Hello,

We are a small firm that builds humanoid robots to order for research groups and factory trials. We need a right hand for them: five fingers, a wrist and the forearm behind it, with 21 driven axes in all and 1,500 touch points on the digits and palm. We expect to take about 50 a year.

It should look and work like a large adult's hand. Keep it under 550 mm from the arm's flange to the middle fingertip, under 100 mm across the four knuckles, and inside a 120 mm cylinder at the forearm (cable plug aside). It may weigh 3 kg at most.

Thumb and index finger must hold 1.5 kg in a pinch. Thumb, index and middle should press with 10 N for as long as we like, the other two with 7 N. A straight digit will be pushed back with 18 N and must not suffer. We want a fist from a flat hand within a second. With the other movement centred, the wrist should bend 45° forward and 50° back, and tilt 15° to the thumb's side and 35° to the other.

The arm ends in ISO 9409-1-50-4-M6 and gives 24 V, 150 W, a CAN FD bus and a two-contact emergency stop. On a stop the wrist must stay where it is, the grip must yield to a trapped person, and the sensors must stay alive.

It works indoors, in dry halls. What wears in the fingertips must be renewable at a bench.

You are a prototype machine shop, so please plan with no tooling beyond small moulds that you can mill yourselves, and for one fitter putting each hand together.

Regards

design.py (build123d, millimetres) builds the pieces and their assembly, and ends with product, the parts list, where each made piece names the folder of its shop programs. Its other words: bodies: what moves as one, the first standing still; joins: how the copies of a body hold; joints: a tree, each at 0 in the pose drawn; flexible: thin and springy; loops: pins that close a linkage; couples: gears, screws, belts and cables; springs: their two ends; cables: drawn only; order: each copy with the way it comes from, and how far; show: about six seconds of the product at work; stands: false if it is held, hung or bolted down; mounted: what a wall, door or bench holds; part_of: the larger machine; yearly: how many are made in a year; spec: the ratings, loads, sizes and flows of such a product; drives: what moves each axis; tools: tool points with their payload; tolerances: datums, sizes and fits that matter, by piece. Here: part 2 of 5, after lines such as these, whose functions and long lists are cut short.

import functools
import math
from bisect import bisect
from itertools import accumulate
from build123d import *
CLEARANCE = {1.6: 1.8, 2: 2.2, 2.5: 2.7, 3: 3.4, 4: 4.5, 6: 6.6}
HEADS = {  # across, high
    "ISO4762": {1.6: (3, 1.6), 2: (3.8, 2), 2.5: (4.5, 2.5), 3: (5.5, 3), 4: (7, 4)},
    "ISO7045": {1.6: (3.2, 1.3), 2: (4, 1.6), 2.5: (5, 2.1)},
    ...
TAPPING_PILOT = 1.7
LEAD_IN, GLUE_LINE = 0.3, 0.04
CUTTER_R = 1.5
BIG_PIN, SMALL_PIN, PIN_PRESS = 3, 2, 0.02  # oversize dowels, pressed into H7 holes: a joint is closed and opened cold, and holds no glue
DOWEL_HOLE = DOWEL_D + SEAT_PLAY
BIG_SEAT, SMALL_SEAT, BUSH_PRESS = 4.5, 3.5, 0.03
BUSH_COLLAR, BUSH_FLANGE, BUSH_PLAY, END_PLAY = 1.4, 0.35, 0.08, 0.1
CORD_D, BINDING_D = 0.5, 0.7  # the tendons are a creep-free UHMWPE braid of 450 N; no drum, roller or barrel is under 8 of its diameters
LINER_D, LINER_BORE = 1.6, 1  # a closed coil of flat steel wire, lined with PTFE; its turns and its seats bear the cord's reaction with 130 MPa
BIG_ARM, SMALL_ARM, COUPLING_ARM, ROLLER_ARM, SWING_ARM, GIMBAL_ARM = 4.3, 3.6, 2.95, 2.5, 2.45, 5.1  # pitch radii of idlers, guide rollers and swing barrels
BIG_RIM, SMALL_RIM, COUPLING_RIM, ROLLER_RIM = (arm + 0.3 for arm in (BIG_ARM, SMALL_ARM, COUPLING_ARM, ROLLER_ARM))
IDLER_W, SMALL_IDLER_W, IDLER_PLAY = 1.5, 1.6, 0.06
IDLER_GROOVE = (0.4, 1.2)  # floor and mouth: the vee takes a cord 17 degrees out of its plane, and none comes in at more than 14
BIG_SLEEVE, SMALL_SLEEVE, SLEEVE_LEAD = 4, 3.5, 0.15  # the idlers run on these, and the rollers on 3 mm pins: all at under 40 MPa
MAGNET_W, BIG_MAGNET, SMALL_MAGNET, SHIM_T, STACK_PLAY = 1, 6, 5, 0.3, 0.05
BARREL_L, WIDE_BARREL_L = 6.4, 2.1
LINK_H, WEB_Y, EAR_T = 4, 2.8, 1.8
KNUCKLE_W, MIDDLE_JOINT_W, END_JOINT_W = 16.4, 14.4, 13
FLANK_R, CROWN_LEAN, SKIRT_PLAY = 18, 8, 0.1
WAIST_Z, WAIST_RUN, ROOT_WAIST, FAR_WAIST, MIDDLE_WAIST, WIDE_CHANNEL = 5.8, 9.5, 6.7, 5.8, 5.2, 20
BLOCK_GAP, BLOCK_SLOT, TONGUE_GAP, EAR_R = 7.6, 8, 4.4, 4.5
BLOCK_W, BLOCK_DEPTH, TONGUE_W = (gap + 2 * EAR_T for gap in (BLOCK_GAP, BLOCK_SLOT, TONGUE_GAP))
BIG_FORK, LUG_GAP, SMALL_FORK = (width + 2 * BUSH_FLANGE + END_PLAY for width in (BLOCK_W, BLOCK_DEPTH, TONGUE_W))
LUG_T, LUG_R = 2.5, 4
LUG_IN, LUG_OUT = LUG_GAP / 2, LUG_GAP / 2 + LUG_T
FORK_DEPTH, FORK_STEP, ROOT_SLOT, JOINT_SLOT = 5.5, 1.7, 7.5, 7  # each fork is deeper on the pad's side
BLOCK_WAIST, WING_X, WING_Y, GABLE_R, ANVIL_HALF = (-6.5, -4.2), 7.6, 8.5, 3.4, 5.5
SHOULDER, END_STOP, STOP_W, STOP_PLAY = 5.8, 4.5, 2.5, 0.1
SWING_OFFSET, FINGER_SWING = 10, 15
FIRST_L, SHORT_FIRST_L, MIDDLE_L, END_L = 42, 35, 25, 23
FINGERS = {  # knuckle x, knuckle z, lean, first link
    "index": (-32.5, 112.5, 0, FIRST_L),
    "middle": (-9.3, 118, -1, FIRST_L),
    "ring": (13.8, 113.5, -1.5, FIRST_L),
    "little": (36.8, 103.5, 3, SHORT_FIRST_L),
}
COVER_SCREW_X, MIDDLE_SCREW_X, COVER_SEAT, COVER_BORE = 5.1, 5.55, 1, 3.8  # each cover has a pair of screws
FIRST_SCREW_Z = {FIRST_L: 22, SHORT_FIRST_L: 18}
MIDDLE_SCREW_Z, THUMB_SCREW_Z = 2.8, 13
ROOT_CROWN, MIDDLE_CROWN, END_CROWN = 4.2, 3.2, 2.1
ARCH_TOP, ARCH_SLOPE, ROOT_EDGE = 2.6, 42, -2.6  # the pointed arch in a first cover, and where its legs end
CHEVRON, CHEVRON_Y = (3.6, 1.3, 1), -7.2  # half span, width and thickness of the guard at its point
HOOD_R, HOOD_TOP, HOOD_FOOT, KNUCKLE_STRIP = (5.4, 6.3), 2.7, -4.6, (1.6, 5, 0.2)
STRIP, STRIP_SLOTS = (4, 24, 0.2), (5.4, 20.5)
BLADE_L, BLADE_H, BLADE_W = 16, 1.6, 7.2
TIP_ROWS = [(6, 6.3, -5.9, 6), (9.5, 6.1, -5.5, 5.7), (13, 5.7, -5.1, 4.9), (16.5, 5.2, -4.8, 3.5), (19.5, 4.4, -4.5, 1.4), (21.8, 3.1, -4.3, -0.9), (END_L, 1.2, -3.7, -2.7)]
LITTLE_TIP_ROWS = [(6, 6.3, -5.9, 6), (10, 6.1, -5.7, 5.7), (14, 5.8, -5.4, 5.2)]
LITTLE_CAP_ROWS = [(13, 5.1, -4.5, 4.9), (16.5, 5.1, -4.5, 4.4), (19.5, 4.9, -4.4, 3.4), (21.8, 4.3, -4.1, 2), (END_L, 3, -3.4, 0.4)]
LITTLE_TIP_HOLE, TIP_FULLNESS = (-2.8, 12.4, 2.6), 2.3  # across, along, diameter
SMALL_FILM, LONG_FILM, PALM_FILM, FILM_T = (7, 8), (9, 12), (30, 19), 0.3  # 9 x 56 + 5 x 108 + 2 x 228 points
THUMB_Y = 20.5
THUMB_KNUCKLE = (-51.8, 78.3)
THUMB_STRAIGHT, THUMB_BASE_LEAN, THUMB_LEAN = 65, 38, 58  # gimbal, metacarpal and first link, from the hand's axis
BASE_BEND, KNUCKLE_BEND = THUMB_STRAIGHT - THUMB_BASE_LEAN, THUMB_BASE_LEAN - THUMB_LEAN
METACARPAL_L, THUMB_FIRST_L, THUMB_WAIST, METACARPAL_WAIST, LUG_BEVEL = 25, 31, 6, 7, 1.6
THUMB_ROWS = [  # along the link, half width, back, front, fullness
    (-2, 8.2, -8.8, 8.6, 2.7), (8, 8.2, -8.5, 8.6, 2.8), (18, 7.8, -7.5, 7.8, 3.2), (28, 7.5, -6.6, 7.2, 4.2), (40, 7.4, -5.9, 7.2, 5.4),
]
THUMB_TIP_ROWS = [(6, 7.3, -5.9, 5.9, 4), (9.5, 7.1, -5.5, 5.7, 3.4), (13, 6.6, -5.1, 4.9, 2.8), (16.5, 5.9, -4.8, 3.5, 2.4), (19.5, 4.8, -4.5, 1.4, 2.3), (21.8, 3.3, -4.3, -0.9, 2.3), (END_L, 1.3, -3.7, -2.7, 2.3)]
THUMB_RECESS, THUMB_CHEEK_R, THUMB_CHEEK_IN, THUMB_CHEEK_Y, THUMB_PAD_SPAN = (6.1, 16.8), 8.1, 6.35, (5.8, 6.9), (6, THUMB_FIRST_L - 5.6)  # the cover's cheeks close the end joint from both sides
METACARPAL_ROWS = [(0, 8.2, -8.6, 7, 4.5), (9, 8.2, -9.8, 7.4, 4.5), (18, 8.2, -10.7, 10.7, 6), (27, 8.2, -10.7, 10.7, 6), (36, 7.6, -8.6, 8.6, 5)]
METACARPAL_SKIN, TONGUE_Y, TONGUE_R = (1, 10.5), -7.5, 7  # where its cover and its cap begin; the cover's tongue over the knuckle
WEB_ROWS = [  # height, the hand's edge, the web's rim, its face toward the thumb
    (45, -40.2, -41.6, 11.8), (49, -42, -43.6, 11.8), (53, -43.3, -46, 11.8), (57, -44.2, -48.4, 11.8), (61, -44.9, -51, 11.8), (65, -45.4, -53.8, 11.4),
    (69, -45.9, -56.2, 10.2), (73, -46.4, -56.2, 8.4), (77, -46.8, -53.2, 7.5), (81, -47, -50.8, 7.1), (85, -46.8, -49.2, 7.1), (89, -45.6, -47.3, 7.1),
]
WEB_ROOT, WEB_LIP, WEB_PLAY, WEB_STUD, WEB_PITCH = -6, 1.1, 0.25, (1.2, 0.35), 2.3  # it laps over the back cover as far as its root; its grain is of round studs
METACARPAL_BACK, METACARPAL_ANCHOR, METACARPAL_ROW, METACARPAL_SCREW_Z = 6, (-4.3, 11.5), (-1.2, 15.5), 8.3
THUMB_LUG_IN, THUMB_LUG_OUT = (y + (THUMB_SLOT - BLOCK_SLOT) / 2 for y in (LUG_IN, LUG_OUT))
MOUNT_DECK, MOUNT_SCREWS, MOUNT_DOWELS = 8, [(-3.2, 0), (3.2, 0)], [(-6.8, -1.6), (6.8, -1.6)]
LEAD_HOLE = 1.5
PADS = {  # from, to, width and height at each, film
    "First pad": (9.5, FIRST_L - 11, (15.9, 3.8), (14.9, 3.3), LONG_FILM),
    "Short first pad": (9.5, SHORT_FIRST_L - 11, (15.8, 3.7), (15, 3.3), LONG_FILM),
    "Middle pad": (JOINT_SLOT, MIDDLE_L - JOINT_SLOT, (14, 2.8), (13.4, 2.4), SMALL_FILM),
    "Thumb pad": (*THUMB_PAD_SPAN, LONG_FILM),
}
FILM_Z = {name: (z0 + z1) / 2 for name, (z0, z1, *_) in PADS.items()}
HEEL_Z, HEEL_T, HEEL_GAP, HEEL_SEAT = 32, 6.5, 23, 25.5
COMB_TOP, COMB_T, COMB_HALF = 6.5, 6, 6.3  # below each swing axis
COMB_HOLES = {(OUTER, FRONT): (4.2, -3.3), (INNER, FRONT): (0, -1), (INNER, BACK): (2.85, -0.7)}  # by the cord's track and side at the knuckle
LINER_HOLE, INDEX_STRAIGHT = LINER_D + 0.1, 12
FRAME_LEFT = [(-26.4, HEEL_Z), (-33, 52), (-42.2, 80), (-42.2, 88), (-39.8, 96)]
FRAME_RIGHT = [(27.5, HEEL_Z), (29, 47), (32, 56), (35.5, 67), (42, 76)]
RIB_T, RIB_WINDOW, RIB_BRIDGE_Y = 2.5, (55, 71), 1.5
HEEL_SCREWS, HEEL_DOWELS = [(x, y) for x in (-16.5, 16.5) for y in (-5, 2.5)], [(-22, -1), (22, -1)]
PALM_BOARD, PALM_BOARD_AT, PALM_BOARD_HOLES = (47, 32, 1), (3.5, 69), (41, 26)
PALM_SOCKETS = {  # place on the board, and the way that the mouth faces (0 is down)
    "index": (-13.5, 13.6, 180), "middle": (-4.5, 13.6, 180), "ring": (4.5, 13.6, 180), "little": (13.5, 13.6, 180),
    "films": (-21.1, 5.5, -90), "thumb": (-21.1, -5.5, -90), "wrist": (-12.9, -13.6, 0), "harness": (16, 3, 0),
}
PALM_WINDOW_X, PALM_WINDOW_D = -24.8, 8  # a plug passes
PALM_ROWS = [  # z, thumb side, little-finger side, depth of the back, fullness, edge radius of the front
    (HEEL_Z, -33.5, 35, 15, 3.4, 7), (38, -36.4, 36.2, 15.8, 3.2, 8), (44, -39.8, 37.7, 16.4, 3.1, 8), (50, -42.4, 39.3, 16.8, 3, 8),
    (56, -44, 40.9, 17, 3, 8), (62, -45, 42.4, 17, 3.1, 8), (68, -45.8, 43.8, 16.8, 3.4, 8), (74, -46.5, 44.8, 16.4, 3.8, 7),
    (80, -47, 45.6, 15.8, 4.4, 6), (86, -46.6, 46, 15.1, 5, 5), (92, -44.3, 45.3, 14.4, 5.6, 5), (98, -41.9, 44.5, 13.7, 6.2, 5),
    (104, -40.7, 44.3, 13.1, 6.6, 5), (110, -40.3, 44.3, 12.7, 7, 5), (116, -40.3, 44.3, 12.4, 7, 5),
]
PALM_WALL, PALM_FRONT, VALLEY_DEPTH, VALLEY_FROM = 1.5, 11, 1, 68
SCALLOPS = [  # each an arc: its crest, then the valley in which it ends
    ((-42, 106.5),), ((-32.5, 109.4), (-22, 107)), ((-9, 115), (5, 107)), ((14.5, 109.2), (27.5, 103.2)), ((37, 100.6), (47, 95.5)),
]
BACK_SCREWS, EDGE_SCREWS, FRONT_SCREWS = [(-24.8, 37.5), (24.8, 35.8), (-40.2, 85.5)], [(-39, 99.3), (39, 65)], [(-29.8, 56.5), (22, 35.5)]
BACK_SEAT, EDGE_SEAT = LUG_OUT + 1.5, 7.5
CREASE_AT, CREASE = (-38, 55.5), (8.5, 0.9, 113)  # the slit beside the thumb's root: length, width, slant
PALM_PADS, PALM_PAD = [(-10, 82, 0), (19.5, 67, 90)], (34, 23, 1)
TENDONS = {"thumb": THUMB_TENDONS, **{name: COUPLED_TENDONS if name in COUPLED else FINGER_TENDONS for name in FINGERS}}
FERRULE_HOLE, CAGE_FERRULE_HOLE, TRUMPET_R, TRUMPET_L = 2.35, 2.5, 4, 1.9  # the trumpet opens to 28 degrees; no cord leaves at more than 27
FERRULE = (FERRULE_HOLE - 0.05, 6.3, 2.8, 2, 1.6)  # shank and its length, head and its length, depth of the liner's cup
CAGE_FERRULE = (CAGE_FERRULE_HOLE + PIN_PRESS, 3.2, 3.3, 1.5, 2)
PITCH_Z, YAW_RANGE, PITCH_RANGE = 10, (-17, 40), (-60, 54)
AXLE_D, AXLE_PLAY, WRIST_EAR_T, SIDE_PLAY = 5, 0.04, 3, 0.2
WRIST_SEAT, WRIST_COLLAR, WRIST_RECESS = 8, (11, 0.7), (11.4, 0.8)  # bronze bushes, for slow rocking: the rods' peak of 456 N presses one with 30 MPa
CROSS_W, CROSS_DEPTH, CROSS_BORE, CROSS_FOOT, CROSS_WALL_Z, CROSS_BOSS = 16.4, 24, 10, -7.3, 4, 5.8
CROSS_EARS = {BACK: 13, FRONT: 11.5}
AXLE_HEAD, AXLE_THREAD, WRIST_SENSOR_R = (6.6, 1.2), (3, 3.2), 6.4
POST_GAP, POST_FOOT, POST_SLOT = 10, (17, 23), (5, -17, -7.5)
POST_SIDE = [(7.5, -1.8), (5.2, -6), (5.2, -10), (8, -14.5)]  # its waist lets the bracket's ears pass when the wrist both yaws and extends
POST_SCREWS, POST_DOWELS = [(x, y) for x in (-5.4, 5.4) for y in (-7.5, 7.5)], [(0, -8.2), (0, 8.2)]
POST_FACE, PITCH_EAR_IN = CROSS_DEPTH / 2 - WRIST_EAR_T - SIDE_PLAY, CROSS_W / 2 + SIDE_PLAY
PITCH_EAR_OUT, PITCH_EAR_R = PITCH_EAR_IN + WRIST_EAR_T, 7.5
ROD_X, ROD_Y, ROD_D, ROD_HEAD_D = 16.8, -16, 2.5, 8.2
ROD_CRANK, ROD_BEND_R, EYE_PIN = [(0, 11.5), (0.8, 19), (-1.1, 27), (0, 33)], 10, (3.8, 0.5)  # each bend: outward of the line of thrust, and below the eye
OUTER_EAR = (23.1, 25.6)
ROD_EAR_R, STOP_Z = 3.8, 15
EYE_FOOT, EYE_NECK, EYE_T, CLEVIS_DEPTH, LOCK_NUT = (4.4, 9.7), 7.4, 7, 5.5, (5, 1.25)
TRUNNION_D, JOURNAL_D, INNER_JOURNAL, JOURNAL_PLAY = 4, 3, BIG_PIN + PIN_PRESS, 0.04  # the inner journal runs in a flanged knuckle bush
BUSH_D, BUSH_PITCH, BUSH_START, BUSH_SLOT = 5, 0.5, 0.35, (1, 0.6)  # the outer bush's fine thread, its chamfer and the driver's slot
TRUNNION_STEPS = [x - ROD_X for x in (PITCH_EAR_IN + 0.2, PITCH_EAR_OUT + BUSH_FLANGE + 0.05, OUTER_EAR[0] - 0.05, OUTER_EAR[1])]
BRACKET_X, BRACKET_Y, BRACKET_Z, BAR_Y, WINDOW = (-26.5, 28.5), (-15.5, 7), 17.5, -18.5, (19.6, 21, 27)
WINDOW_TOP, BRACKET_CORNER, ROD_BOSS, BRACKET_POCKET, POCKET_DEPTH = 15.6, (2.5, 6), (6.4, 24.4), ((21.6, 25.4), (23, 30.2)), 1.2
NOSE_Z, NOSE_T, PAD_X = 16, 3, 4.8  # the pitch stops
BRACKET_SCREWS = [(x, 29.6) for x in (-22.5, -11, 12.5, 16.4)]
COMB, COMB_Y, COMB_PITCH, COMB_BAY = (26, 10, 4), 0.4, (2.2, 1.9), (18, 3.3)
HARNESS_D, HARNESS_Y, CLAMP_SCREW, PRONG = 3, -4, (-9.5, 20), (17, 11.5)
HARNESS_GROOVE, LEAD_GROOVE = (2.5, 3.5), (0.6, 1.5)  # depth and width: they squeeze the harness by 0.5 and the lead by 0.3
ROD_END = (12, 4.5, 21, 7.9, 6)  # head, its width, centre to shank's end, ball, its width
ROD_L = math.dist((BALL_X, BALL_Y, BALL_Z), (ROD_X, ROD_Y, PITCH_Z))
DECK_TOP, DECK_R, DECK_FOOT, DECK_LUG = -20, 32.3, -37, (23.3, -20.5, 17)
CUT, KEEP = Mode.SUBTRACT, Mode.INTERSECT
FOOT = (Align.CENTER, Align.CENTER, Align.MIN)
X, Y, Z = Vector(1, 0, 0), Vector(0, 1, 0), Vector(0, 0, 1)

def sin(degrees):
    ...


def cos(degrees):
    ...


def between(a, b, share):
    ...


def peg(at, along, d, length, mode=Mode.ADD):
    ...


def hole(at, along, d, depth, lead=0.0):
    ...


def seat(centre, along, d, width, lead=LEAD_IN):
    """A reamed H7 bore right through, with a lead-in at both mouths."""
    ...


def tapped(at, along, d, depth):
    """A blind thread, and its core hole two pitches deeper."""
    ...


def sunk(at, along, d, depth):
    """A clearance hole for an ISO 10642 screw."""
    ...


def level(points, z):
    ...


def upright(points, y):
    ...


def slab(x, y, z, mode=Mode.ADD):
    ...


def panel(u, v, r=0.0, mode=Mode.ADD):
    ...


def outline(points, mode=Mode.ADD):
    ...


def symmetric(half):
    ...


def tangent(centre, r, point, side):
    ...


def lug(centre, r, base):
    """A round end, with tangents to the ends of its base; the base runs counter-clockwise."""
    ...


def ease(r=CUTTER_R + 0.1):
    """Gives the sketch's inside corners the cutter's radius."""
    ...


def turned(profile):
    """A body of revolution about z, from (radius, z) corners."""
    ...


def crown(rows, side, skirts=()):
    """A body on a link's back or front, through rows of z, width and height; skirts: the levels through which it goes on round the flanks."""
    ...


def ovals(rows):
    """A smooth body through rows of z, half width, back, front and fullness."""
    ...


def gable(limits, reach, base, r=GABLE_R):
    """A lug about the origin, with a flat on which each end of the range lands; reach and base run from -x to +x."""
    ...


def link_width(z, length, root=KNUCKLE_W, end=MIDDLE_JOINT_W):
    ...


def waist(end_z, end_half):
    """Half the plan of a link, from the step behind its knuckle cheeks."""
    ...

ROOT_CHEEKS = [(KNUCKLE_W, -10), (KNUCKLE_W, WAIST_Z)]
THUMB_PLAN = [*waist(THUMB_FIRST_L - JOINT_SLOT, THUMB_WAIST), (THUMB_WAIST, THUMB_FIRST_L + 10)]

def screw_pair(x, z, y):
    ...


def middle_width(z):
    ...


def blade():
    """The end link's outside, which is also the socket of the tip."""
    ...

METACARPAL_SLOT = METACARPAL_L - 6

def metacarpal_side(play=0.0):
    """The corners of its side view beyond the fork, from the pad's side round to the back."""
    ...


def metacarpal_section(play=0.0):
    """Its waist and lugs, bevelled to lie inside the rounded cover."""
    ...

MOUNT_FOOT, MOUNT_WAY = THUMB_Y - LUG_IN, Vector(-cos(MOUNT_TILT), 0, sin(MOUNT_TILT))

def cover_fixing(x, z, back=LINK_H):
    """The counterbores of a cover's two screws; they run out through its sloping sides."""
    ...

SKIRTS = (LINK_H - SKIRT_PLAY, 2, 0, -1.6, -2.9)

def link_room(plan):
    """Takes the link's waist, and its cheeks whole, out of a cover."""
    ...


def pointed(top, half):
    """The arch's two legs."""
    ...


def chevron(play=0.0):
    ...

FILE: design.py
def first_cover(length):
    """Its pointed arch opens over the knuckle's hood."""
    end = length - SHOULDER - 0.3
    with BuildPart() as cover:
        crown([(z, link_width(z, length), between(ROOT_CROWN, MIDDLE_CROWN, z / end)) for z in (ROOT_EDGE, end / 2, end)], -1, SKIRTS)
        link_room([*ROOT_CHEEKS, *waist(length - SHOULDER, FAR_WAIST)])
        slab((-10, 10), (-BLOCK_DEPTH / 2 - 0.2, 0), (-5, -0.5), CUT)  # clear of the link's heels
        slab((-BIG_FORK / 2, BIG_FORK / 2), (-LINK_H - 1.1, 0), (-5, ROOT_SLOT - 2), CUT)
        slab((-2.4, 2.4), (-LINK_H - 1.8, 0), (-5, length), CUT)  # way of the extensor and the sensor lead
        peg((-BLOCK_GAP / 2 - 0.3, 0, 0), X, 2 * HOOD_R[1] + 0.4, BLOCK_GAP + 0.6, CUT)
        with BuildSketch(Plane.XZ):
            outline(pointed(ARCH_TOP, KNUCKLE_W))
        extrude(amount=10, mode=CUT)
        with BuildSketch(Plane.XZ.offset(-CHEVRON_Y)):
            chevron(SKIRT_PLAY)
        extrude(amount=5, mode=CUT)
        cover_fixing(COVER_SCREW_X, FIRST_SCREW_Z[length])
    return cover.part


def make_arch_guard():
    """Brass: it takes the knocks at the arch's point, where the cover is thinnest."""
    with BuildPart() as guard:
        with BuildSketch():
            chevron()
        extrude(amount=CHEVRON[2])
    return guard.part


KNUCKLE_STRIP_Z = -KNUCKLE_STRIP[1] / 2


def make_knuckle_hood():
    """Stands between the block's ears and closes the back of the idlers. The finger's flat lead runs up its middle and passes in above."""
    (inner, outer), half, floor = HOOD_R, BLOCK_GAP / 2 - 0.05, BLOCK_WAIST[0]
    with BuildPart() as hood:
        with BuildSketch(Plane.YZ):
            Circle(outer)
            panel((-outer, 0), (floor + 1, 0))
            Circle(inner, mode=CUT)
            panel((-10, HOOD_FOOT), (floor, HOOD_TOP), mode=KEEP)
            panel((-BLOCK_DEPTH / 2, HOOD_FOOT), (floor, floor + 1.5))
        extrude(amount=half, both=True)
        hole((0, -outer, LEAD_HOLE / 2), Y, LEAD_HOLE, 2)
    return hood.part


def make_first_cover():
    return first_cover(FIRST_L)


def make_short_first_cover():
    return first_cover(SHORT_FIRST_L)


MIDDLE_COVER_SPAN = (STOP_PLAY - SHOULDER, MIDDLE_L + TIP_ROWS[0][0] - 0.4)
STRIP_SLOPE = math.degrees(math.atan2(MIDDLE_CROWN - END_CROWN, MIDDLE_COVER_SPAN[1] - MIDDLE_COVER_SPAN[0]))
STRIP_SEAT = Pos(0, -LINK_H - END_CROWN + 0.35, MIDDLE_COVER_SPAN[1]) * Rot(-STRIP_SLOPE, 0, 0) * Rot(90, 0, 0)


def middle_section(z):
    share = (z - MIDDLE_COVER_SPAN[0]) / (MIDDLE_COVER_SPAN[1] - MIDDLE_COVER_SPAN[0])
    return z, middle_width(z), between(MIDDLE_CROWN, END_CROWN, share)


def make_middle_cover():
    """Reaches over both joints; the flat cable to the tip lies in a recess on its back, and is joined through two slots."""
    with BuildPart() as cover:
        crown([middle_section(z) for z in (MIDDLE_COVER_SPAN[0], MIDDLE_L / 2, MIDDLE_COVER_SPAN[1])], -1, SKIRTS)
        link_room([*ROOT_CHEEKS, (MIDDLE_WAIST, WAIST_Z), (MIDDLE_WAIST, MIDDLE_L - WAIST_Z), (KNUCKLE_W, MIDDLE_L - WAIST_Z), (KNUCKLE_W, 40)])
        slab((-SMALL_FORK / 2, SMALL_FORK / 2), (-LINK_H - 0.3, 0), (-10, 40), CUT)
        with Locations(STRIP_SEAT):
            Box(STRIP[0] + 0.3, 2 * (STRIP[1] + 1), 2, align=FOOT, mode=CUT)
        with BuildSketch(Plane.XZ):
            with Locations((0, STRIP_SLOTS[0])):
                SlotOverall(STRIP[0] + 0.8, 1.8)
            with Locations((0, STRIP_SLOTS[1])):
                SlotOverall(2.8, LEAD_HOLE, rotation=90)
        extrude(amount=10, mode=CUT)
        peg(screw_pair(MIDDLE_SCREW_X, MIDDLE_SCREW_Z, -LINK_H), -Y, HEADS["ISO7045"][1.6][0], COVER_SEAT)  # a lug under each head, where the cover rounds off
        cover_fixing(MIDDLE_SCREW_X, MIDDLE_SCREW_Z)
    return cover.part


def row_at(rows, z):
    low, high = next(pair for pair in zip(rows, rows[1:]) if pair[1][0] >= z)
    return [between(a, b, (z - low[0]) / (high[0] - low[0])) for a, b in zip(low[1:], high[1:])]


def make_thumb_cover():
    """One smooth taper round the link's back and flanks. Its round cheeks lap over the tip and keep the end joint closed; the joint's pin shows through them."""
    joint_z, pad_end, skirt = THUMB_FIRST_L, THUMB_PAD_SPAN[1] + 0.1, SKIRTS[0]
    seam = joint_z + TIP_ROWS[0][0] - 0.4
    with BuildPart() as cover:
        ovals(THUMB_ROWS)
        with BuildSketch(Plane.YZ):
            with Locations((0, joint_z)):
                Circle(THUMB_CHEEK_R)
            panel((THUMB_CHEEK_Y[0], 10), (0, 50), mode=CUT)
            panel((skirt, 10), (0, pad_end), mode=CUT)
            outline([(-10, 0.5), (skirt, 0.5), (skirt, pad_end), (THUMB_CHEEK_Y[1], pad_end), (THUMB_CHEEK_Y[0], joint_z + 2), (0, seam), (-10, seam)])
        extrude(amount=10, both=True, mode=KEEP)
        link_room([*ROOT_CHEEKS, *THUMB_PLAN])
        slab((-THUMB_CHEEK_IN, THUMB_CHEEK_IN), (-LINK_H, 10), (joint_z + END_STOP - 5, 50), CUT)
        slab((-THUMB_CHEEK_IN, THUMB_CHEEK_IN), (-10, 10), (seam, 50), CUT)
        slab((-SMALL_FORK / 2, SMALL_FORK / 2), (-LINK_H - 0.3, 0), (joint_z - JOINT_SLOT, 40), CUT)
        slab((-BIG_FORK / 2, BIG_FORK / 2), (-LINK_H - 1.8, 0), (0, 4), CUT)
        slab((-2.4, 2.4), (-LINK_H - 1.1, 0), (0, 40), CUT)
        peg((-10, 0, joint_z), X, SMALL_PIN + 1, 20, CUT)
        cover_fixing(COVER_SCREW_X, THUMB_SCREW_Z)
    return cover.part


@functools.cache
def metacarpal_skin():
    """The closed root of the thumb, less the link and the room in which the knuckle's block swings."""
    with BuildPart() as room:
        with BuildSketch(Plane.YZ):
            lug((0, 0), LINK_H, metacarpal_side(SKIRT_PLAY))
            ease()
        extrude(amount=10, both=True)
        with BuildSketch():
            metacarpal_section(SKIRT_PLAY)
        extrude(amount=40, mode=KEEP)
        slab((-10, 10), (-METACARPAL_BACK, 20), (-5, WAIST_Z + SKIRT_PLAY))
        slab((-10, 10), (TONGUE_Y, 20), (METACARPAL_L, 40))
    with BuildPart() as skin:
        ovals(METACARPAL_ROWS)
        add(room.part, mode=CUT)
    return skin.part


def make_metacarpal_cover():
    """Wraps the back and both flanks; its tongue reaches over the knuckle."""
    with BuildPart() as cover:
        add(metacarpal_skin())
        with BuildSketch(Plane.XZ.offset(-SKIRTS[0])):
            panel((-10, 10), (METACARPAL_SKIN[0], METACARPAL_L))
            with Locations((0, METACARPAL_L)):
                Circle(TONGUE_R)
        extrude(amount=20, mode=KEEP)
        slab((-BLOCK_GAP / 2, BLOCK_GAP / 2), (-METACARPAL_BACK - 0.4, 0), (0, METACARPAL_SLOT), CUT)  # over the splices
        cover_fixing(COVER_SCREW_X, METACARPAL_SCREW_Z, METACARPAL_BACK)
    return cover.part


def make_metacarpal_cap():
    """Closes the root on the palm's side.."""
    with BuildPart() as cap:
        add(metacarpal_skin())
        slab((-10, 10), (LINK_H, 20), (METACARPAL_SKIN[1], METACARPAL_L - 2), KEEP)
    return cap.part


def film_recess(name):
    width, length = PADS[name][-1]
    with Locations((0, LINK_H, FILM_Z[name])):
        Box(width + 0.4, 2 * FILM_T, length + 0.4, mode=CUT)


def pad(name):
    """A rubber crown with a recess for its tactile film."""
    z0, z1, root, end, _ = PADS[name]
    rows = [(between(z0, z1, t), between(root[0], end[0], t) - 0.4 * drop, between(root[1], end[1], t) - drop)
            for t, drop in ((0, 0.9), (0.2, 0.1), (0.4, 0), (0.6, 0), (0.8, 0.1), (1, 0.9))]
    with BuildPart() as part:
        crown(rows, 1)
        film_recess(name)
    return part.part


def make_first_pad():
    return pad("First pad")


def make_short_first_pad():
    return pad("Short first pad")


def make_middle_pad():
    return pad("Middle pad")


def make_thumb_pad():
    """The front of the thumb's taper; it slopes down to the knuckle and to the end joint."""
    z0, z1 = THUMB_PAD_SPAN
    with BuildPart() as part:
        ovals(THUMB_ROWS)
        with BuildSketch(Plane.YZ):
            outline([(LINK_H, z0), (LINK_H + 2.5, z0), (LINK_H + 6, z0 + 4), (LINK_H + 6, z1 - 9), (THUMB_CHEEK_Y[1], z1), (LINK_H, z1)])
        extrude(amount=10, both=True, mode=KEEP)
        film_recess("Thumb pad")
    return part.part


BLADE_SLOPE = math.degrees(math.atan2(*tangent((0, 0), LINK_H, (BLADE_H, BLADE_L), -1)[::-1]))
TIP_FILM_SEAT = Pos(0, BLADE_H, BLADE_L) * Rot(BLADE_SLOPE, 0, 0) * Pos(0, 0, -SMALL_FILM[1] / 2) * Rot(-90, 0, 0)


def tip_socket():
    """A tip is pulled on until its bead drops into the blade's hollow, and peeled off to renew a cord."""
    add(blade(), mode=CUT)
    with Locations(TIP_FILM_SEAT * Pos(0, 3, 0)):
        Box(SMALL_FILM[0] + 0.1, SMALL_FILM[1] + 6, 2 * FILM_T, mode=CUT)


def make_fingertip():
    with BuildPart() as tip:
        ovals(TIP_ROWS)
        tip_socket()
    return tip.part


def make_little_fingertip():
    """Blunt, with a step round its back; a hole reaches the bead, to prise it out."""
    x, z, d = LITTLE_TIP_HOLE
    with BuildPart() as tip:
        ovals(LITTLE_TIP_ROWS)
        ovals([(*row, 2.8) for row in LITTLE_CAP_ROWS])
        tip_socket()
        peg((x, 0, z), -Y, d, 10, CUT)
    return tip.part


def make_thumb_tip():
    """Broader than a finger's, and recessed for the cover's cheeks."""
    with BuildPart() as tip:
        ovals(THUMB_TIP_ROWS)
        tip_socket()
        peg([(side * THUMB_RECESS[0], 0, 0) for side in (1, -1)], [X, -X], THUMB_RECESS[1], 3, CUT)
    return tip.part


def idler(arm, rim, journal, width):
    """A greased bronze sheave; its groove is a vee, for cords that come in at a slant."""
    floor, bore, side = arm - CORD_D / 2, (journal + IDLER_PLAY) / 2, width / 2
    half = [(bore, side), (rim, side), (rim, IDLER_GROOVE[1] / 2), (floor, IDLER_GROOVE[0] / 2)]
    return turned([*half, *[(r, -z) for r, z in reversed(half)]])


def make_knuckle_idler():
    return idler(BIG_ARM, BIG_RIM, BIG_SLEEVE, IDLER_W)


def make_joint_idler():
    return idler(SMALL_ARM, SMALL_RIM, SMALL_SLEEVE, SMALL_IDLER_W)


def make_coupling_idler():
    return idler(COUPLING_ARM, COUPLING_RIM, SMALL_SLEEVE, SMALL_IDLER_W)


def make_guide_roller():
    return idler(ROLLER_ARM, ROLLER_RIM, BIG_PIN, IDLER_W)


def barrel(arm, length):
    """A plain bronze roller on a 3 mm pin. It has no flanges, so a cord crosses it at any slant."""
    return make_ring(BIG_PIN + IDLER_PLAY, 2 * arm - CORD_D, -length / 2, length / 2)


def make_guide_sleeve():
    """Spaces the rollers, and leads the cords that run between them."""
    return barrel(ROLLER_ARM, MAGNET_W)


def make_swing_barrel():
    return barrel(SWING_ARM, BARREL_L)


def make_wide_barrel():
    return barrel(BIG_ARM, WIDE_BARREL_L)


def make_gimbal_barrel():
    return barrel(GIMBAL_ARM, WIDE_BARREL_L)


def journal_sleeve(pin, d, gap):
    """The pin is pressed through it. It spans the ears' gap, so the stroke shifts neither the magnet on its middle nor the idlers that run on it."""
    r, bore, end = d / 2, pin / 2, gap / 2 - STACK_PLAY
    half = [(bore, end - SLEEVE_LEAD), (bore + SLEEVE_LEAD, end), (r, end)]
    return turned([*half, *[(u, -z) for u, z in reversed(half)]])


def make_knuckle_sleeve():
    return journal_sleeve(BIG_PIN, BIG_SLEEVE, BLOCK_GAP)


def make_joint_sleeve():
    return journal_sleeve(SMALL_PIN, SMALL_SLEEVE, TONGUE_GAP)


def bush(pin, d):
    """Pressed into an ear as far as its flange (z = 0), on which the fork bears."""
    bore, r, collar = (pin + BUSH_PLAY) / 2, (d + BUSH_PRESS) / 2, (d + BUSH_COLLAR) / 2
    return turned([(bore, -EAR_T), (r - 0.2, -EAR_T), (r, 0.2 - EAR_T), (r, 0), (collar, 0), (collar, BUSH_FLANGE), (bore, BUSH_FLANGE)])


def make_knuckle_bush():
    return bush(BIG_PIN, BIG_SEAT)


def make_joint_bush():
    return bush(SMALL_PIN, SMALL_SEAT)


def ferrule(shank, length, head, head_l, cup):
    """The liner's coil butts in its cup and presses its head on the wall at z = 0. The cord leaves over the radius of a polished trumpet, and meets no edge."""
    bore, floor = LINER_BORE / 2, cup - head_l
    throat, mouth = (bore, length - TRUMPET_L), (bore + TRUMPET_R - math.sqrt(TRUMPET_R ** 2 - TRUMPET_L ** 2), length)
    with BuildPart() as part:
        with BuildSketch(Plane.XZ):
            with BuildLine():
                Polyline(throat, (bore, floor), (LINER_HOLE / 2, floor), (LINER_HOLE / 2, -head_l), (head / 2, -head_l), (head / 2, 0), (shank / 2, 0), (shank / 2, length), mouth)
                TangentArc(throat, mouth, tangent=(0, 1))
            make_face()
        revolve(axis=Axis.Z)
    return part.part


def make_ferrule():
    return ferrule(*FERRULE)


def make_cage_ferrule():
    return ferrule(*CAGE_FERRULE)

# ---------------------------------------------------------------- Palm
KNUCKLES = {name: Pos(x, 0, z) * Rot(0, lean, 0) for name, (x, z, lean, _) in FINGERS.items()}
SWING_AXES = {name: (x - SWING_OFFSET * sin(lean), z - SWING_OFFSET * cos(lean)) for name, (x, z, lean, _) in FINGERS.items()}
PLATE_SCREWS = [((a[0] + b[0]) / 2, (a[1] + b[1]) / 2 - COMB_TOP - COMB_T / 2) for a, b in zip(SWING_AXES.values(), list(SWING_AXES.values())[1:])]
PLATE_DOWELS = [(x, z - COMB_TOP - COMB_T / 2) for x, z in (SWING_AXES["index"], SWING_AXES["little"])]
THUMB_SIDEWAYS = Rot(0, 0, -90)
THUMB_KNUCKLE_FRAME = Pos(THUMB_KNUCKLE[0], THUMB_Y, THUMB_KNUCKLE[1]) * Rot(0, -THUMB_BASE_LEAN, 0) * THUMB_SIDEWAYS
THUMB_FIRST_FRAME = THUMB_KNUCKLE_FRAME * Rot(-KNUCKLE_BEND, 0, 0)
METACARPAL_FRAME = THUMB_KNUCKLE_FRAME * Pos(0, 0, -METACARPAL_L - SWING_OFFSET)
GIMBAL_FRAME = METACARPAL_FRAME * Rot(BASE_BEND, 0, 0)
MOUNT_FRAME = GIMBAL_FRAME * Pos(0, 0, -SWING_OFFSET)
PALM_BOARD_SCREWS = [(PALM_BOARD_AT[0] + u * PALM_BOARD_HOLES[0] / 2, PALM_BOARD_AT[1] + v * PALM_BOARD_HOLES[1] / 2) for u in (-1, 1) for v in (-1, 1)]
PALM_WINDOWS = [(PALM_WINDOW_X, PALM_BOARD_AT[1] + PALM_SOCKETS[name][1]) for name in ("films", "thumb")]


def point(frame, x=0.0, y=0.0, z=0.0):
    return (frame * Pos(x, y, z)).position


def on_mount(y, z):
    at = point(MOUNT_FRAME, 0, y, z)
    return at.X, at.Z


def comb_edge(drop):
    return [(x + side * COMB_HALF, z - drop) for x, z in SWING_AXES.values() for side in (-1, 1)]


def comb_wall():
    """The stepped wall under the knuckles, in which the liners end."""
    outline([*comb_edge(COMB_TOP), *comb_edge(COMB_TOP + COMB_T)[::-1]])
    for centre in PLATE_SCREWS:
        with Locations(centre):
            Circle(4.2)


def liner_seat(name, tendon):
    """Where a finger's cord leaves the top of the comb wall."""
    track, side = TENDONS[name][tendon][0]
    (x, z), (across, y) = SWING_AXES[name], COMB_HOLES[abs(track), side]
    return Vector(x + math.copysign(across, track), y, z - COMB_TOP)


LINER_SEATS = [liner_seat(name, tendon) for name in FINGERS for tendon in TENDONS[name]]


RIB_X = FRAME_RIGHT[1][0] - RIB_T / 2


def make_palm_frame():
    """A tray, open to the palm, with two ribs from its heel into the knuckle wall. The right one bridges the little finger's liners.."""
    comb = comb_edge(COMB_TOP + COMB_T - 1)
    with BuildPart() as frame:
        with BuildSketch(Plane.XZ.offset(LUG_IN)):
            outline([*FRAME_RIGHT, *comb[:0:-1], comb_edge(COMB_TOP)[0], *FRAME_LEFT[::-1]])
            comb_wall()
            for x, z in SWING_AXES.values():
                lug((x, z), LUG_R, [(x - 3, z - COMB_TOP - 0.5), (x + 3, z - COMB_TOP - 0.5)])
            ease()
            with Locations(*PALM_WINDOWS):
                Circle(PALM_WINDOW_D / 2, mode=CUT)
        extrude(amount=LUG_T)
        with BuildSketch(Plane.XZ):
            comb_wall()
            outline([*FRAME_LEFT, comb_edge(COMB_TOP)[0], comb[0], *[(x + RIB_T, z) for x, z in FRAME_LEFT[-2::-1]]])
            edge = [*FRAME_RIGHT[:2], (FRAME_RIGHT[1][0], PLATE_SCREWS[-1][1])]
            outline([*edge, *[(x - RIB_T, z) for x, z in edge[::-1]]])
            for corner, way in ((FRAME_LEFT[0][0], -1), (FRAME_RIGHT[0][0], 1)):
                panel((corner, way * HEEL_GAP / 2), (HEEL_Z, HEEL_Z + HEEL_T))
            outline([on_mount(-LUG_OUT, -3.6), (-26, HEEL_Z + 1), (-32, 52), on_mount(LUG_OUT, 3), on_mount(LUG_OUT, -3.6)])
            for centre, r in ((FRONT_SCREWS[0], 3.5), (BACK_SCREWS[-1], 2)):
                with Locations(centre):
                    Circle(r)
            ease()
        extrude(amount=LUG_IN, both=True)
        with BuildSketch(Plane.XZ.offset(-RIB_BRIDGE_Y)):
            with Locations((RIB_X, sum(RIB_WINDOW) / 2)):
                SlotOverall(RIB_WINDOW[1] - RIB_WINDOW[0], 4.2, rotation=90)
        extrude(amount=2 * LUG_OUT, mode=CUT)
        seat(upright(SWING_AXES.values(), -LUG_IN - LUG_T / 2), Y, BIG_PIN, LUG_T, 0.2)
        hole(LINER_SEATS, -Z, FERRULE_HOLE, COMB_T + 0.8)
        hole(upright(PLATE_DOWELS + [on_mount(*at) for at in MOUNT_DOWELS], LUG_IN), -Y, DOWEL_HOLE, 4, 0.2)
        tapped(upright(PLATE_SCREWS + [on_mount(*at) for at in MOUNT_SCREWS], LUG_IN), -Y, 2.5, 7)
        tapped(upright(FRONT_SCREWS, LUG_IN), -Y, 2, 4)
        tapped(upright(BACK_SCREWS, -LUG_OUT), Y, 2, 4.5)
        hole(upright(PALM_BOARD_SCREWS, -LUG_OUT), Y, 2, LUG_T)
        hole(level(HEEL_SCREWS, HEEL_Z), Z, 3, HEEL_T)
        hole(level(HEEL_DOWELS, HEEL_Z), Z, DOWEL_HOLE, 4, 0.2)
    return frame.part


def make_knuckle_plate():
    """Carries the swing pins on the palm's side, and each finger's two swing stops."""
    with BuildSketch() as anvil:
        gable((-FINGER_SWING, FINGER_SWING), (-ANVIL_HALF, ANVIL_HALF), symmetric([(-ANVIL_HALF, -COMB_TOP - 0.5)]))
    with BuildPart() as plate:
        with BuildSketch(Plane.XZ.offset(-LUG_OUT)):
            comb_wall()
            for name, at in SWING_AXES.items():
                with Locations(Pos(*at) * Rot(0, 0, -FINGERS[name][2])):
                    add(anvil.sketch)
            ease()
            with Locations(EDGE_SCREWS[0]):  # the palm cover's boss passes
                Circle(3.5, mode=CUT)
        extrude(amount=LUG_T)
        seat(upright(SWING_AXES.values(), LUG_IN + LUG_T / 2), Y, BIG_PIN, LUG_T, 0.2)
        seat(upright(PLATE_DOWELS, LUG_IN + LUG_T / 2), Y, DOWEL_HOLE, LUG_T, 0.2)
        sunk(upright(PLATE_SCREWS, LUG_OUT), -Y, 2.5, LUG_T)
    return plate.part


def back_section(z, x0, x1, depth, fullness, wall):
    """Half a superellipse, with a soft valley between each two knuckles."""
    half, valleys = (x1 - x0) / 2 - wall, [arc[-1][0] for arc in SCALLOPS[1:-1]]
    sink = VALLEY_DEPTH * min(max((z - VALLEY_FROM) / 30, 0), 1)
    fine = []
    for k in range(401):
        across, rise = cos(k * 0.45), sin(k * 0.45) if k < 400 else 0
        x = (x0 + x1) / 2 + half * math.copysign(abs(across) ** (2 / fullness), across)
        fine.append(Vector(x, -(depth - wall - sink * sum(math.exp(-((x - v) / 6) ** 2) for v in valleys)) * rise ** (2 / fullness), z))
    run = [0, *accumulate((b - a).length for a, b in zip(fine, fine[1:]))]
    spots = [(bisect(run, s := run[-1] * k / 24) - 1, s) for k in range(1, 24)]
    points = [fine[0], *(between(fine[i], fine[i + 1], (s - run[i]) / (run[i + 1] - run[i])) for i, s in spots), fine[-1]]
    curve = Edge.make_spline(points, [-Y * (run[-1] / 24), Y * (run[-1] / 24)], parameters=list(range(25)), scale=False)
    corners = [points[-1], points[-1] + Y * (1 + wall), points[0] + Y * (1 + wall), points[0]]
    return Face(Wire([curve, *(Edge.make_line(a, b) for a, b in zip(corners, corners[1:]))]))


def front_section(z, x0, x1, r, wall):
    x0, x1, top, r, low = x0 + wall, x1 - wall, PALM_FRONT - wall, r - wall, -1 - wall
    with BuildLine(Plane.XY.offset(z)) as line:
        FilletPolyline((x0, low), (x0, top), (x1, top), (x1, low), radius=r)
        Line((x1, low), (x0, low))
    return Face(line.wire())


def scalloped(edge):
    """The room below a row of arcs, seen from the back."""
    with BuildSketch(Plane.XZ) as room:
        with BuildLine():
            for before, arc in zip(edge, edge[1:]):
                ThreePointArc(before[-1], *arc)
            start, end = edge[0][-1], edge[-1][-1]
            Polyline(end, (60, end[1]), (60, HEEL_Z + 0.2), (-60, HEEL_Z + 0.2), (-60, start[1]), start)
        make_face()
    return room.sketch


def make_back_cover():
    with BuildPart() as room:
        loft([back_section(*row[:5], PALM_WALL) for row in PALM_ROWS])
        peg(upright(BACK_SCREWS, -LUG_OUT), -Y, 6.8, 12, CUT)
        peg(upright(EDGE_SCREWS, 3), -Y, 5.8, 20, CUT)
        x, z = EDGE_SCREWS[0]  # its boss is open toward the index finger's cords
        slab((x + 0.9, -30), (-LUG_IN, 1), (z - 4, z + 4))
    with BuildPart() as cover:
        loft([back_section(*row[:5], 0) for row in PALM_ROWS])
        add(room.part, mode=CUT)
        slab((-60, 60), (0, 5), (0, 130), CUT)
        extrude(scalloped([[(x, min(z, PALM_ROWS[-1][0] - 1)) for x, z in arc] for arc in SCALLOPS]), amount=30, both=True, mode=KEEP)
        for x, finger in (((-60, -20), "index"), ((20, 60), "little")):  # room for the outer fingers to swing
            slab(x, (-LUG_OUT - 0.3, 5), (SWING_AXES[finger][1] - 1, 130), CUT)
        with BuildSketch(Plane.XZ.offset(LUG_IN)):
            with Locations(CREASE_AT):
                SlotOverall(*CREASE)
        extrude(amount=15, mode=CUT)
        hole(upright(BACK_SCREWS, -LUG_OUT), -Y, 2.4, 10)
        peg(upright(BACK_SCREWS, -BACK_SEAT), -Y, 4.8, 10, CUT)
        hole(upright(EDGE_SCREWS, 0), -Y, 2.5, 20)
        peg(upright(EDGE_SCREWS, -EDGE_SEAT), -Y, 4.4, 10, CUT)
    return cover.part


def hood():
    """The ball of the thumb, over the mount's liners."""
    sections = []
    for y, size in ((-17, 0.35), (-14, 0.72), (-9.5, 0.95), (0, 1), (9.5, 0.95), (15, 0.7), (20, 0.3)):
        with BuildSketch(Plane((THUMB_Y - PALM_FRONT + 1, y, -7), x_dir=X, z_dir=-Y)) as oval:
            Ellipse(18 * size, 21 * size)
        sections.append(oval.sketch)
    with BuildPart() as part:
        loft(sections)
        slab((THUMB_Y - PALM_FRONT + 0.8, 40), (-30, 30), (-30, 30), CUT)
        slab((-20, THUMB_Y - PALM_FRONT - 0.7), (-30, 30), (-3.8, 30), CUT)
    return MOUNT_FRAME * part.part


def make_palm_cover():
    top = [((x - 11, z - 2),) for x, z in list(SWING_AXES.values())[:1]] + [((x, z - 1), (x + 11.4, z - 3)) for x, z in SWING_AXES.values()]
    with BuildPart() as room:
        loft([front_section(z, x0, x1, r, PALM_WALL) for z, x0, x1, _, _, r in PALM_ROWS])
        peg(upright(FRONT_SCREWS, LUG_IN), Y, 5.5, 12, CUT)
        peg(upright(EDGE_SCREWS, -5), Y, 5.4, 20, CUT)
    with BuildPart() as well:
        with BuildSketch(Plane.XZ):
            outline([(20, 4.9), (-6.6, 4.9), (-6.6, -2.7), (-2.8, -10), (1, -16.4), (20, -16.4)])
        extrude(amount=THUMB_LUG_OUT + 0.3, both=True)
        with BuildSketch(Plane.XZ.offset(-4)):  # the liners' way
            outline([(1, -16), (7.5, -26), (20, -26), (20, -16)])
        extrude(amount=13)
        slab((MOUNT_FOOT + 0.3, 30), (-20, 20), (-20, 20), CUT)
    with BuildPart() as cover:
        loft([front_section(z, x0, x1, r, 0) for z, x0, x1, _, _, r in PALM_ROWS])
        add(hood())
        add(room.part, mode=CUT)
        add(MOUNT_FRAME * well.part, mode=CUT)
        slab((-18, -12), (0, 23.5), (HEEL_Z, HEEL_Z + 2.5), CUT)  # blunts the edge where the well runs out through the heel
        slab((-60, 60), (-5, 0), (0, 130), CUT)
        extrude(scalloped(top), amount=40, both=True, mode=KEEP)
        sunk(upright(FRONT_SCREWS, PALM_FRONT), -Y, 2, PALM_FRONT)
        peg(upright(FRONT_SCREWS, PALM_FRONT), Y, 4.8, 15, CUT)
        hole(upright(EDGE_SCREWS, 0), Y, TAPPING_PILOT, 6.5)
        for x, z, turn in PALM_PADS:
            with Locations(Pos(x, PALM_FRONT, z) * Rot(0, turn, 0)):
                Box(PALM_FILM[0] + 0.4, 2 * FILM_T, PALM_FILM[1] + 0.4, mode=CUT)
            hole((x, PALM_FRONT, z), -Y, 3, 3)
    return cover.part


def web_slope(z, edge, rim, face):
    """The web's skin at one height: out of the back cover's side, and round to the thumb's flank."""
    start = edge - WEB_LIP
    return Edge.make_bezier((start, WEB_ROOT, z), (start - 0.9, WEB_ROOT + 4, z), (between(start, rim, 0.35) - 0.4, between(WEB_ROOT, face, 0.5), z),
                            (rim, between(WEB_ROOT, face, 0.7), z), (rim, face, z))


def make_thumb_web():
    """Fills the fork between the hand's edge and the thumb's root, which glides over its face."""
    with BuildPart() as back:
        loft([back_section(*row[:5], -WEB_PLAY) for row in PALM_ROWS])
        slab((-60, 60), (0, 5), (0, 130), CUT)
    with BuildPart() as front:
        loft([front_section(z, x0, x1, r, -GLUE_LINE) for z, x0, x1, _, _, r in PALM_ROWS])
    sections, studs = [], []
    for z, edge, rim, face in WEB_ROWS:
        slope = web_slope(z, edge, rim, face)
        corners = [slope @ 1, Vector(edge + 3, face, z), Vector(edge + 3, WEB_ROOT, z), slope @ 0]
        sections.append(Face(Wire([slope, *(Edge.make_line(a, b) for a, b in zip(corners, corners[1:]))])))
    with BuildPart() as web:
        loft(sections)
        skin = web.faces().sort_by(lambda face: face.center().X)[0]
        for cover in (back, front):
            add(cover.part, mode=CUT)
        for row in range(2, 18):
            z = WEB_ROWS[0][0] + row * WEB_PITCH
            slope = web_slope(z, *row_at(WEB_ROWS, z))
            studs += [skin.closest_points(slope @ ((k + 0.8 + row % 2 / 2) * WEB_PITCH / slope.length))[0] for k in range(int(slope.length / WEB_PITCH) - 1)]
        outward = [skin.normal_at(at) for at in studs]
        peg([at - way * WEB_STUD[1] for at, way in zip(studs, outward)], outward, WEB_STUD[0], 2 * WEB_STUD[1])
    return web.part


def make_palm_pad():
    with BuildPart() as part:
        with BuildSketch():
            RectangleRounded(*PALM_PAD[:2], 4)
        extrude(amount=PALM_PAD[2])
    return part.part


def make_palm_board():
    with BuildPart() as board:
        with BuildSketch():
            RectangleRounded(*PALM_BOARD[:2], 2)
            with GridLocations(*PALM_BOARD_HOLES, 2, 2):
                Circle(CLEARANCE[2] / 2, mode=CUT)
        extrude(amount=PALM_BOARD[2])
    return board.part


# ---------------------------------------------------------------- Wrist
COMB_GRID = sorted(((k - 4.25 + 0.5 * row) * COMB_PITCH[0], COMB_BAY[1] - 2.9 - row * COMB_PITCH[1]) for k in range(9) for row in range(2))


def pitch_stop(angle, z):
    """How far from the pitch axis an edge at this height stands, if it lands on the cross's face at this angle."""
    return (CROSS_DEPTH / 2 - (z - PITCH_Z) * sin(abs(angle))) / cos(angle)


PAD_Y, NOSE_Y = -pitch_stop(PITCH_RANGE[0] - 2, BRACKET_Z), pitch_stop(PITCH_RANGE[1] + 2, NOSE_Z)


def wrist_seats(centre, along, width):
    """Two bushes' seats in line, each with a recess for its collar."""
    seat(centre, along, WRIST_SEAT, width - 2 * WRIST_RECESS[1], 0.2)
    hole([Vector(centre) + way * (width / 2) for way in (along, -along)], [-along, along], *WRIST_RECESS)


def make_wrist_bush():
    """Pressed in as far as its collar (z = 0), on which the axle's head takes the thrust."""
    bore, r, (collar, high), end = (AXLE_D + AXLE_PLAY) / 2, (WRIST_SEAT + BUSH_PRESS) / 2, WRIST_COLLAR, WRIST_RECESS[1] - WRIST_EAR_T
    return turned([(bore, end), (r - 0.2, end), (r, end + 0.2), (r, 0), (collar / 2, 0), (collar / 2, high), (bore, high)])


def make_palm_bracket():
    """Turns on the cross, carries the palm frame, and takes both push rods on the back. Two pads behind and two noses in front land on the cross."""
    window_w, sill, lintel = WINDOW
    back, slope = ROD_Y - ROD_EAR_R, (PITCH_EAR_R - ROD_EAR_R) / -ROD_Y
    with BuildPart() as bracket:
        with BuildSketch(Plane.XY.offset(BRACKET_Z)) as plan:
            panel(BRACKET_X, BRACKET_Y)
            for side, r in zip((0, -1), BRACKET_CORNER):
                fillet(plan.vertices().group_by(Axis.Y)[side], r)
        extrude(amount=HEEL_Z - BRACKET_Z)
        with BuildSketch(Plane.XZ.offset(-BRACKET_Y[0] - 2)):  # the bar, with a round boss over each rod
            panel((-OUTER_EAR[1], OUTER_EAR[1]), (BRACKET_Z, sill))
            for side in (1, -1):
                lug((side * ROD_X, ROD_BOSS[1]), ROD_BOSS[0] / 2, [(side * ROD_X - 4, sill - 1), (side * ROD_X + 4, sill - 1)])
            ease()
        extrude(amount=BRACKET_Y[0] - BAR_Y + 2)
        with BuildSketch(Plane.XZ.offset(-BRACKET_Y[0] - POCKET_DEPTH)):
            panel(*BRACKET_POCKET, CUTTER_R + 0.1)
        extrude(amount=POCKET_DEPTH, mode=CUT)
        for side in (1, -1):
            with BuildSketch(Plane.YZ.offset(side * PITCH_EAR_IN)):
                lug((0, PITCH_Z), PITCH_EAR_R, [(PITCH_EAR_R, BRACKET_Z), (-PITCH_EAR_R, BRACKET_Z)])
                lug((ROD_Y, PITCH_Z), ROD_EAR_R, [(-PITCH_EAR_R * slope, PITCH_Z - PITCH_EAR_R * math.sqrt(1 - slope ** 2)), (0, BRACKET_Z), (back, BRACKET_Z)])
            extrude(amount=side * WRIST_EAR_T)
            with BuildSketch(Plane.YZ.offset(side * OUTER_EAR[0])):
                lug((ROD_Y, PITCH_Z), ROD_EAR_R, [(-9, BRACKET_Z), (back, BRACKET_Z)])
            extrude(amount=side * (OUTER_EAR[1] - OUTER_EAR[0]))
            slab((side * ROD_X - 3, side * ROD_X + 3), (back, BRACKET_Y[0]), (BRACKET_Z, sill))
            slab((side * PITCH_EAR_OUT, side * (ROD_X + 3)), (back, BRACKET_Y[0] + 2), (STOP_Z, BRACKET_Z))
            slab((side * PAD_X, side * PITCH_EAR_OUT), (BRACKET_Y[1] - 2, NOSE_Y + NOSE_T), (NOSE_Z, sill))
        with BuildSketch(Plane.XY.offset(sill + 0.4)):
            panel((-PITCH_EAR_IN, PITCH_EAR_IN), (PAD_Y, NOSE_Y), 2.1)
            panel((-PAD_X, PAD_X), (BRACKET_Y[0], 20), 2.1)
        extrude(amount=-30, mode=CUT)
        with BuildSketch(Plane.XZ) as window:
            outline(symmetric([(window_w / 2 + 0.6, sill), (WINDOW_TOP / 2, lintel)]))
            fillet(window.vertices(), CUTTER_R + 0.1)
        extrude(amount=20, both=True, mode=CUT)
        for inset, depth in ((-0.05, COMB[2]), (1.8, HEEL_Z - sill)):  # the comb's pocket and the liners' way
            with BuildSketch(Plane.XY.offset(HEEL_Z)):
                with Locations((0, COMB_Y)):
                    RectangleRounded(COMB[0] - 2 * inset, COMB[1] + 0.1, 2.05)
            extrude(amount=-depth, mode=CUT)
        slab((-COMB_BAY[0] / 2, COMB_BAY[0] / 2), (COMB_Y, 20), (sill + 3, HEEL_Z), CUT)  # the thumb's liners bend away through the front
        wrist_seats((0, 0, PITCH_Z), X, 2 * PITCH_EAR_OUT)
        hole((PITCH_EAR_OUT, ROD_Y, PITCH_Z), -X, BIG_SEAT, 2 * PITCH_EAR_OUT)
        for side, face in zip((-1, 1), BRACKET_X):
            hole((side * OUTER_EAR[1], ROD_Y, PITCH_Z), X * -side, BUSH_D, OUTER_EAR[1] - OUTER_EAR[0], 0.2)
            tapped((face, *CLAMP_SCREW), X * -side, 2.5, 6)
        tapped(upright(BRACKET_SCREWS, BRACKET_Y[0]), Y, 1.6, 4)
        hole(level(HEEL_SCREWS, HEEL_Z), -Z, CLEARANCE[3], HEEL_Z - BRACKET_Z)
        hole(level(HEEL_SCREWS, BRACKET_Z), Z, 6, HEEL_SEAT - BRACKET_Z)
        hole(level(HEEL_DOWELS, HEEL_Z), -Z, DOWEL_HOLE, 4, 0.2)
    return bracket.part


def make_palm_comb():
    """Holds the fingers' liners; the thumb's bend away through the bay."""
    with BuildPart() as comb:
        with BuildSketch():
            with Locations((0, COMB_Y)):
                RectangleRounded(*COMB[:2], 2)
            panel((-COMB_BAY[0] / 2, COMB_BAY[0] / 2), (COMB_BAY[1], 10), 2.1, CUT)
            with Locations(*COMB_GRID):
                Circle(LINER_HOLE / 2, mode=CUT)
        extrude(amount=COMB[2])
    return comb.part


def make_wrist_cross():
    """Hollow, for the liners: two ears with the yaw bushes, and two walls with a boss for each pitch axle. The walls' undersides land on the post.
    The ears are low and rounded inward, so that the liners run straight over them into the comb at both ends of the pitch."""
    inner, half, depth = CROSS_DEPTH / 2 - WRIST_EAR_T, CROSS_W / 2, CROSS_DEPTH / 2
    with BuildPart() as cross:
        with BuildSketch(Plane.YZ):
            with Locations((0, PITCH_Z)):
                Circle(CROSS_BOSS)
            for side, top in CROSS_EARS.items():
                panel((0, side * (depth + WRIST_EAR_T)), (CROSS_FOOT, top - WRIST_EAR_T))
                with Locations((side * depth, top - WRIST_EAR_T)):
                    Circle(WRIST_EAR_T)
            ease(2.1)
        extrude(amount=half, both=True)
        with BuildSketch(Plane.XZ):
            panel((-half, half), (CROSS_FOOT, 30), 3)
        extrude(amount=depth, both=True, mode=KEEP)
        with BuildSketch():
            RectangleRounded(CROSS_W, CROSS_DEPTH, 2)
            RectangleRounded(CROSS_BORE, 2 * inner, 2.1, mode=CUT)
        extrude(amount=20, both=True, mode=KEEP)
        slab((-CROSS_W, CROSS_W), (-inner, inner), (-10, CROSS_WALL_Z), CUT)
        wrist_seats((0, 0, 0), Y, CROSS_DEPTH)
        peg((-CROSS_W, 0, PITCH_Z), X, AXLE_THREAD[0], 2 * CROSS_W, CUT)
    return cross.part


def make_wrist_post():
    """Two slim cheeks on two legs each, gabled for the yaw stops; the liners fan out from between them."""
    half, depth = POST_FOOT[0] / 2, POST_FOOT[1] / 2
    slot_w, slot_low, slot_top = POST_SLOT
    with BuildPart() as post:
        with BuildSketch(Plane.XZ):
            gable(YAW_RANGE, (-POST_SIDE[0][0], POST_SIDE[0][0]), symmetric([*POST_SIDE, (half, DECK_TOP)])[::-1], CROSS_WALL_Z - STOP_PLAY)
            ease(4.5)
            panel((-slot_w / 2, slot_w / 2), (slot_low, slot_top), 2.1, CUT)
        extrude(amount=depth, both=True)
        for side in (1, -1):
            slab((-20, 20), (side * POST_FACE, side * 20), (-11, 10), CUT)
            with BuildSketch():
                panel((side * slot_w / 2, side * 30), (-POST_GAP / 2, POST_GAP / 2), 2.1)
            extrude(amount=-30, mode=CUT)
        slab((-20, 20), (-POST_GAP / 2, POST_GAP / 2), (slot_low, 10), CUT)
        peg((0, -depth, 0), Y, AXLE_THREAD[0], 2 * depth, CUT)
        tapped(level(POST_SCREWS, DECK_TOP), Z, 2.5, 4.8)
        hole(level(POST_DOWELS, DECK_TOP), Z, DOWEL_HOLE, 4, 0.2)
    return post.part


ROD_TIP, ROD_THREAD, ROD_TOP_THREAD = ROD_L - ROD_END[2] + 7, 10, 5


def rod_corners():
    return [Vector(x, 0, -drop) for x, drop in ((0, CLEVIS_DEPTH), *ROD_CRANK, (0, ROD_TIP))]


def make_push_rod():
    """Cranked below its eye, and threaded M2.5 at both ends; the lower end sets the length in the rod end, and a nut locks it. 456 N at the peak stress it with 560 MPa."""
    with BuildPart() as rod:
        with BuildLine() as path:
            FilletPolyline(*rod_corners(), radius=ROD_BEND_R)
        with BuildSketch(Plane.XY.offset(-CLEVIS_DEPTH)):
            Circle(ROD_D / 2)
        sweep(path=path.wire())
    return rod.part


def make_rod_eye():
    """A drop-shaped clevis on the trunnion, with a flat on each cheek."""
    r, foot, length = ROD_HEAD_D / 2, EYE_FOOT[0] / 2, EYE_FOOT[1]
    with BuildPart() as eye:
        with BuildSketch(Plane.XZ):
            lug((0, 0), r, [(-foot, -EYE_NECK), (foot, -EYE_NECK)])
            panel((-foot, foot), (-length, -EYE_NECK))
            panel((0, 10), (-20, 10), mode=KEEP)
        revolve(axis=Axis.Z)
        slab((-5, 5), (-EYE_T / 2, EYE_T / 2), (-length, 5), KEEP)
        slab((-5, 5), (-TRUNNION_D / 2 - 0.05, TRUNNION_D / 2 + 0.05), (-CLEVIS_DEPTH, 5), CUT)
        peg((0, -5, 0), Y, SMALL_PIN, 10, CUT)
        hole((0, 0, -length), Z, ROD_D, length - CLEVIS_DEPTH)
    return eye.part


def make_eye_pin():
    """Its origin is under the head."""
    r, (head, high) = (SMALL_PIN + PIN_PRESS) / 2, EYE_PIN
    return turned([(0, high), (head / 2, high), (head / 2, 0), (r, 0), (r, 0.2 - EYE_T), (r - 0.2, -EYE_T), (0, -EYE_T)])


def make_trunnion():
    """Turns in the bracket's ears; z runs outward from the rod's centre."""
    inner, journal, barrel = INNER_JOURNAL / 2, (JOURNAL_D - JOURNAL_PLAY) / 2, TRUNNION_D / 2
    z0, z1, z2, z3 = TRUNNION_STEPS
    with BuildPart() as pin:
        add(turned([(0, z0), (inner - LEAD_IN, z0), (inner, z0 + LEAD_IN), (inner, z1), (barrel, z1),
                    (barrel, z2), (journal, z2), (journal, z3 - LEAD_IN), (journal - LEAD_IN, z3), (0, z3)]))
        peg((0, -5, 0), Y, SMALL_PIN + IDLER_PLAY, 10, CUT)
    return pin.part


def make_trunnion_bush():
    """Screwed into the outer ear until it is flush, and bonded there with threadlocker.
    When the wrist yaws, it takes the rod's outward thrust, and the inner bush's flange the inward."""
    r, bore, length = BUSH_D / 2, JOURNAL_D / 2, OUTER_EAR[1] - OUTER_EAR[0]
    width, depth = BUSH_SLOT
    with BuildPart() as part:
        add(turned([(bore, 0), (r - BUSH_START, 0), (r, BUSH_START), (r, length - 0.2), (r - 0.2, length), (bore, length)]))
        slab((-width / 2, width / 2), (-BUSH_D, BUSH_D), (length - depth, length), CUT)
    return part.part


def clamp(thick, low, depth, width):
    """Stands on the bracket's end (x = 0) and squeezes a lead in a groove that is shallower than the lead is thick."""
    with BuildPart() as part:
        with BuildSketch(Plane.YZ):
            panel((-13, 1), (low, HEEL_Z - 0.4), 3.5)
        extrude(amount=thick)
        fillet(part.faces().sort_by(Axis.X)[-1].edges(), thick / 2)
        with BuildSketch():
            with Locations((depth - width, HARNESS_Y)):
                SlotOverall(2 * width, width)
        extrude(amount=40, mode=CUT)
        hole((0, *CLAMP_SCREW), X, 2.9, thick)
        peg((3, *CLAMP_SCREW), X, 5, thick, CUT)
    return part.part


def make_harness_clamp():
    return clamp(5.6, 14.5, *HARNESS_GROOVE)


def make_lead_clamp():
    """It ends in a prong, which keeps the wrist's lead off the trunnion."""
    root, tip = PRONG
    with BuildPart() as part:
        add(mirror(clamp(3.4, tip - 2, *LEAD_GROOVE), Plane.YZ, mode=Mode.PRIVATE))
        with BuildSketch(Plane.XZ):
            outline([(0, HEEL_Z), (-4, HEEL_Z), (-4, root + 1), (-2.2, tip), (-1.2, tip), (0, root)])
        extrude(amount=20, both=True, mode=KEEP)
    return part.part
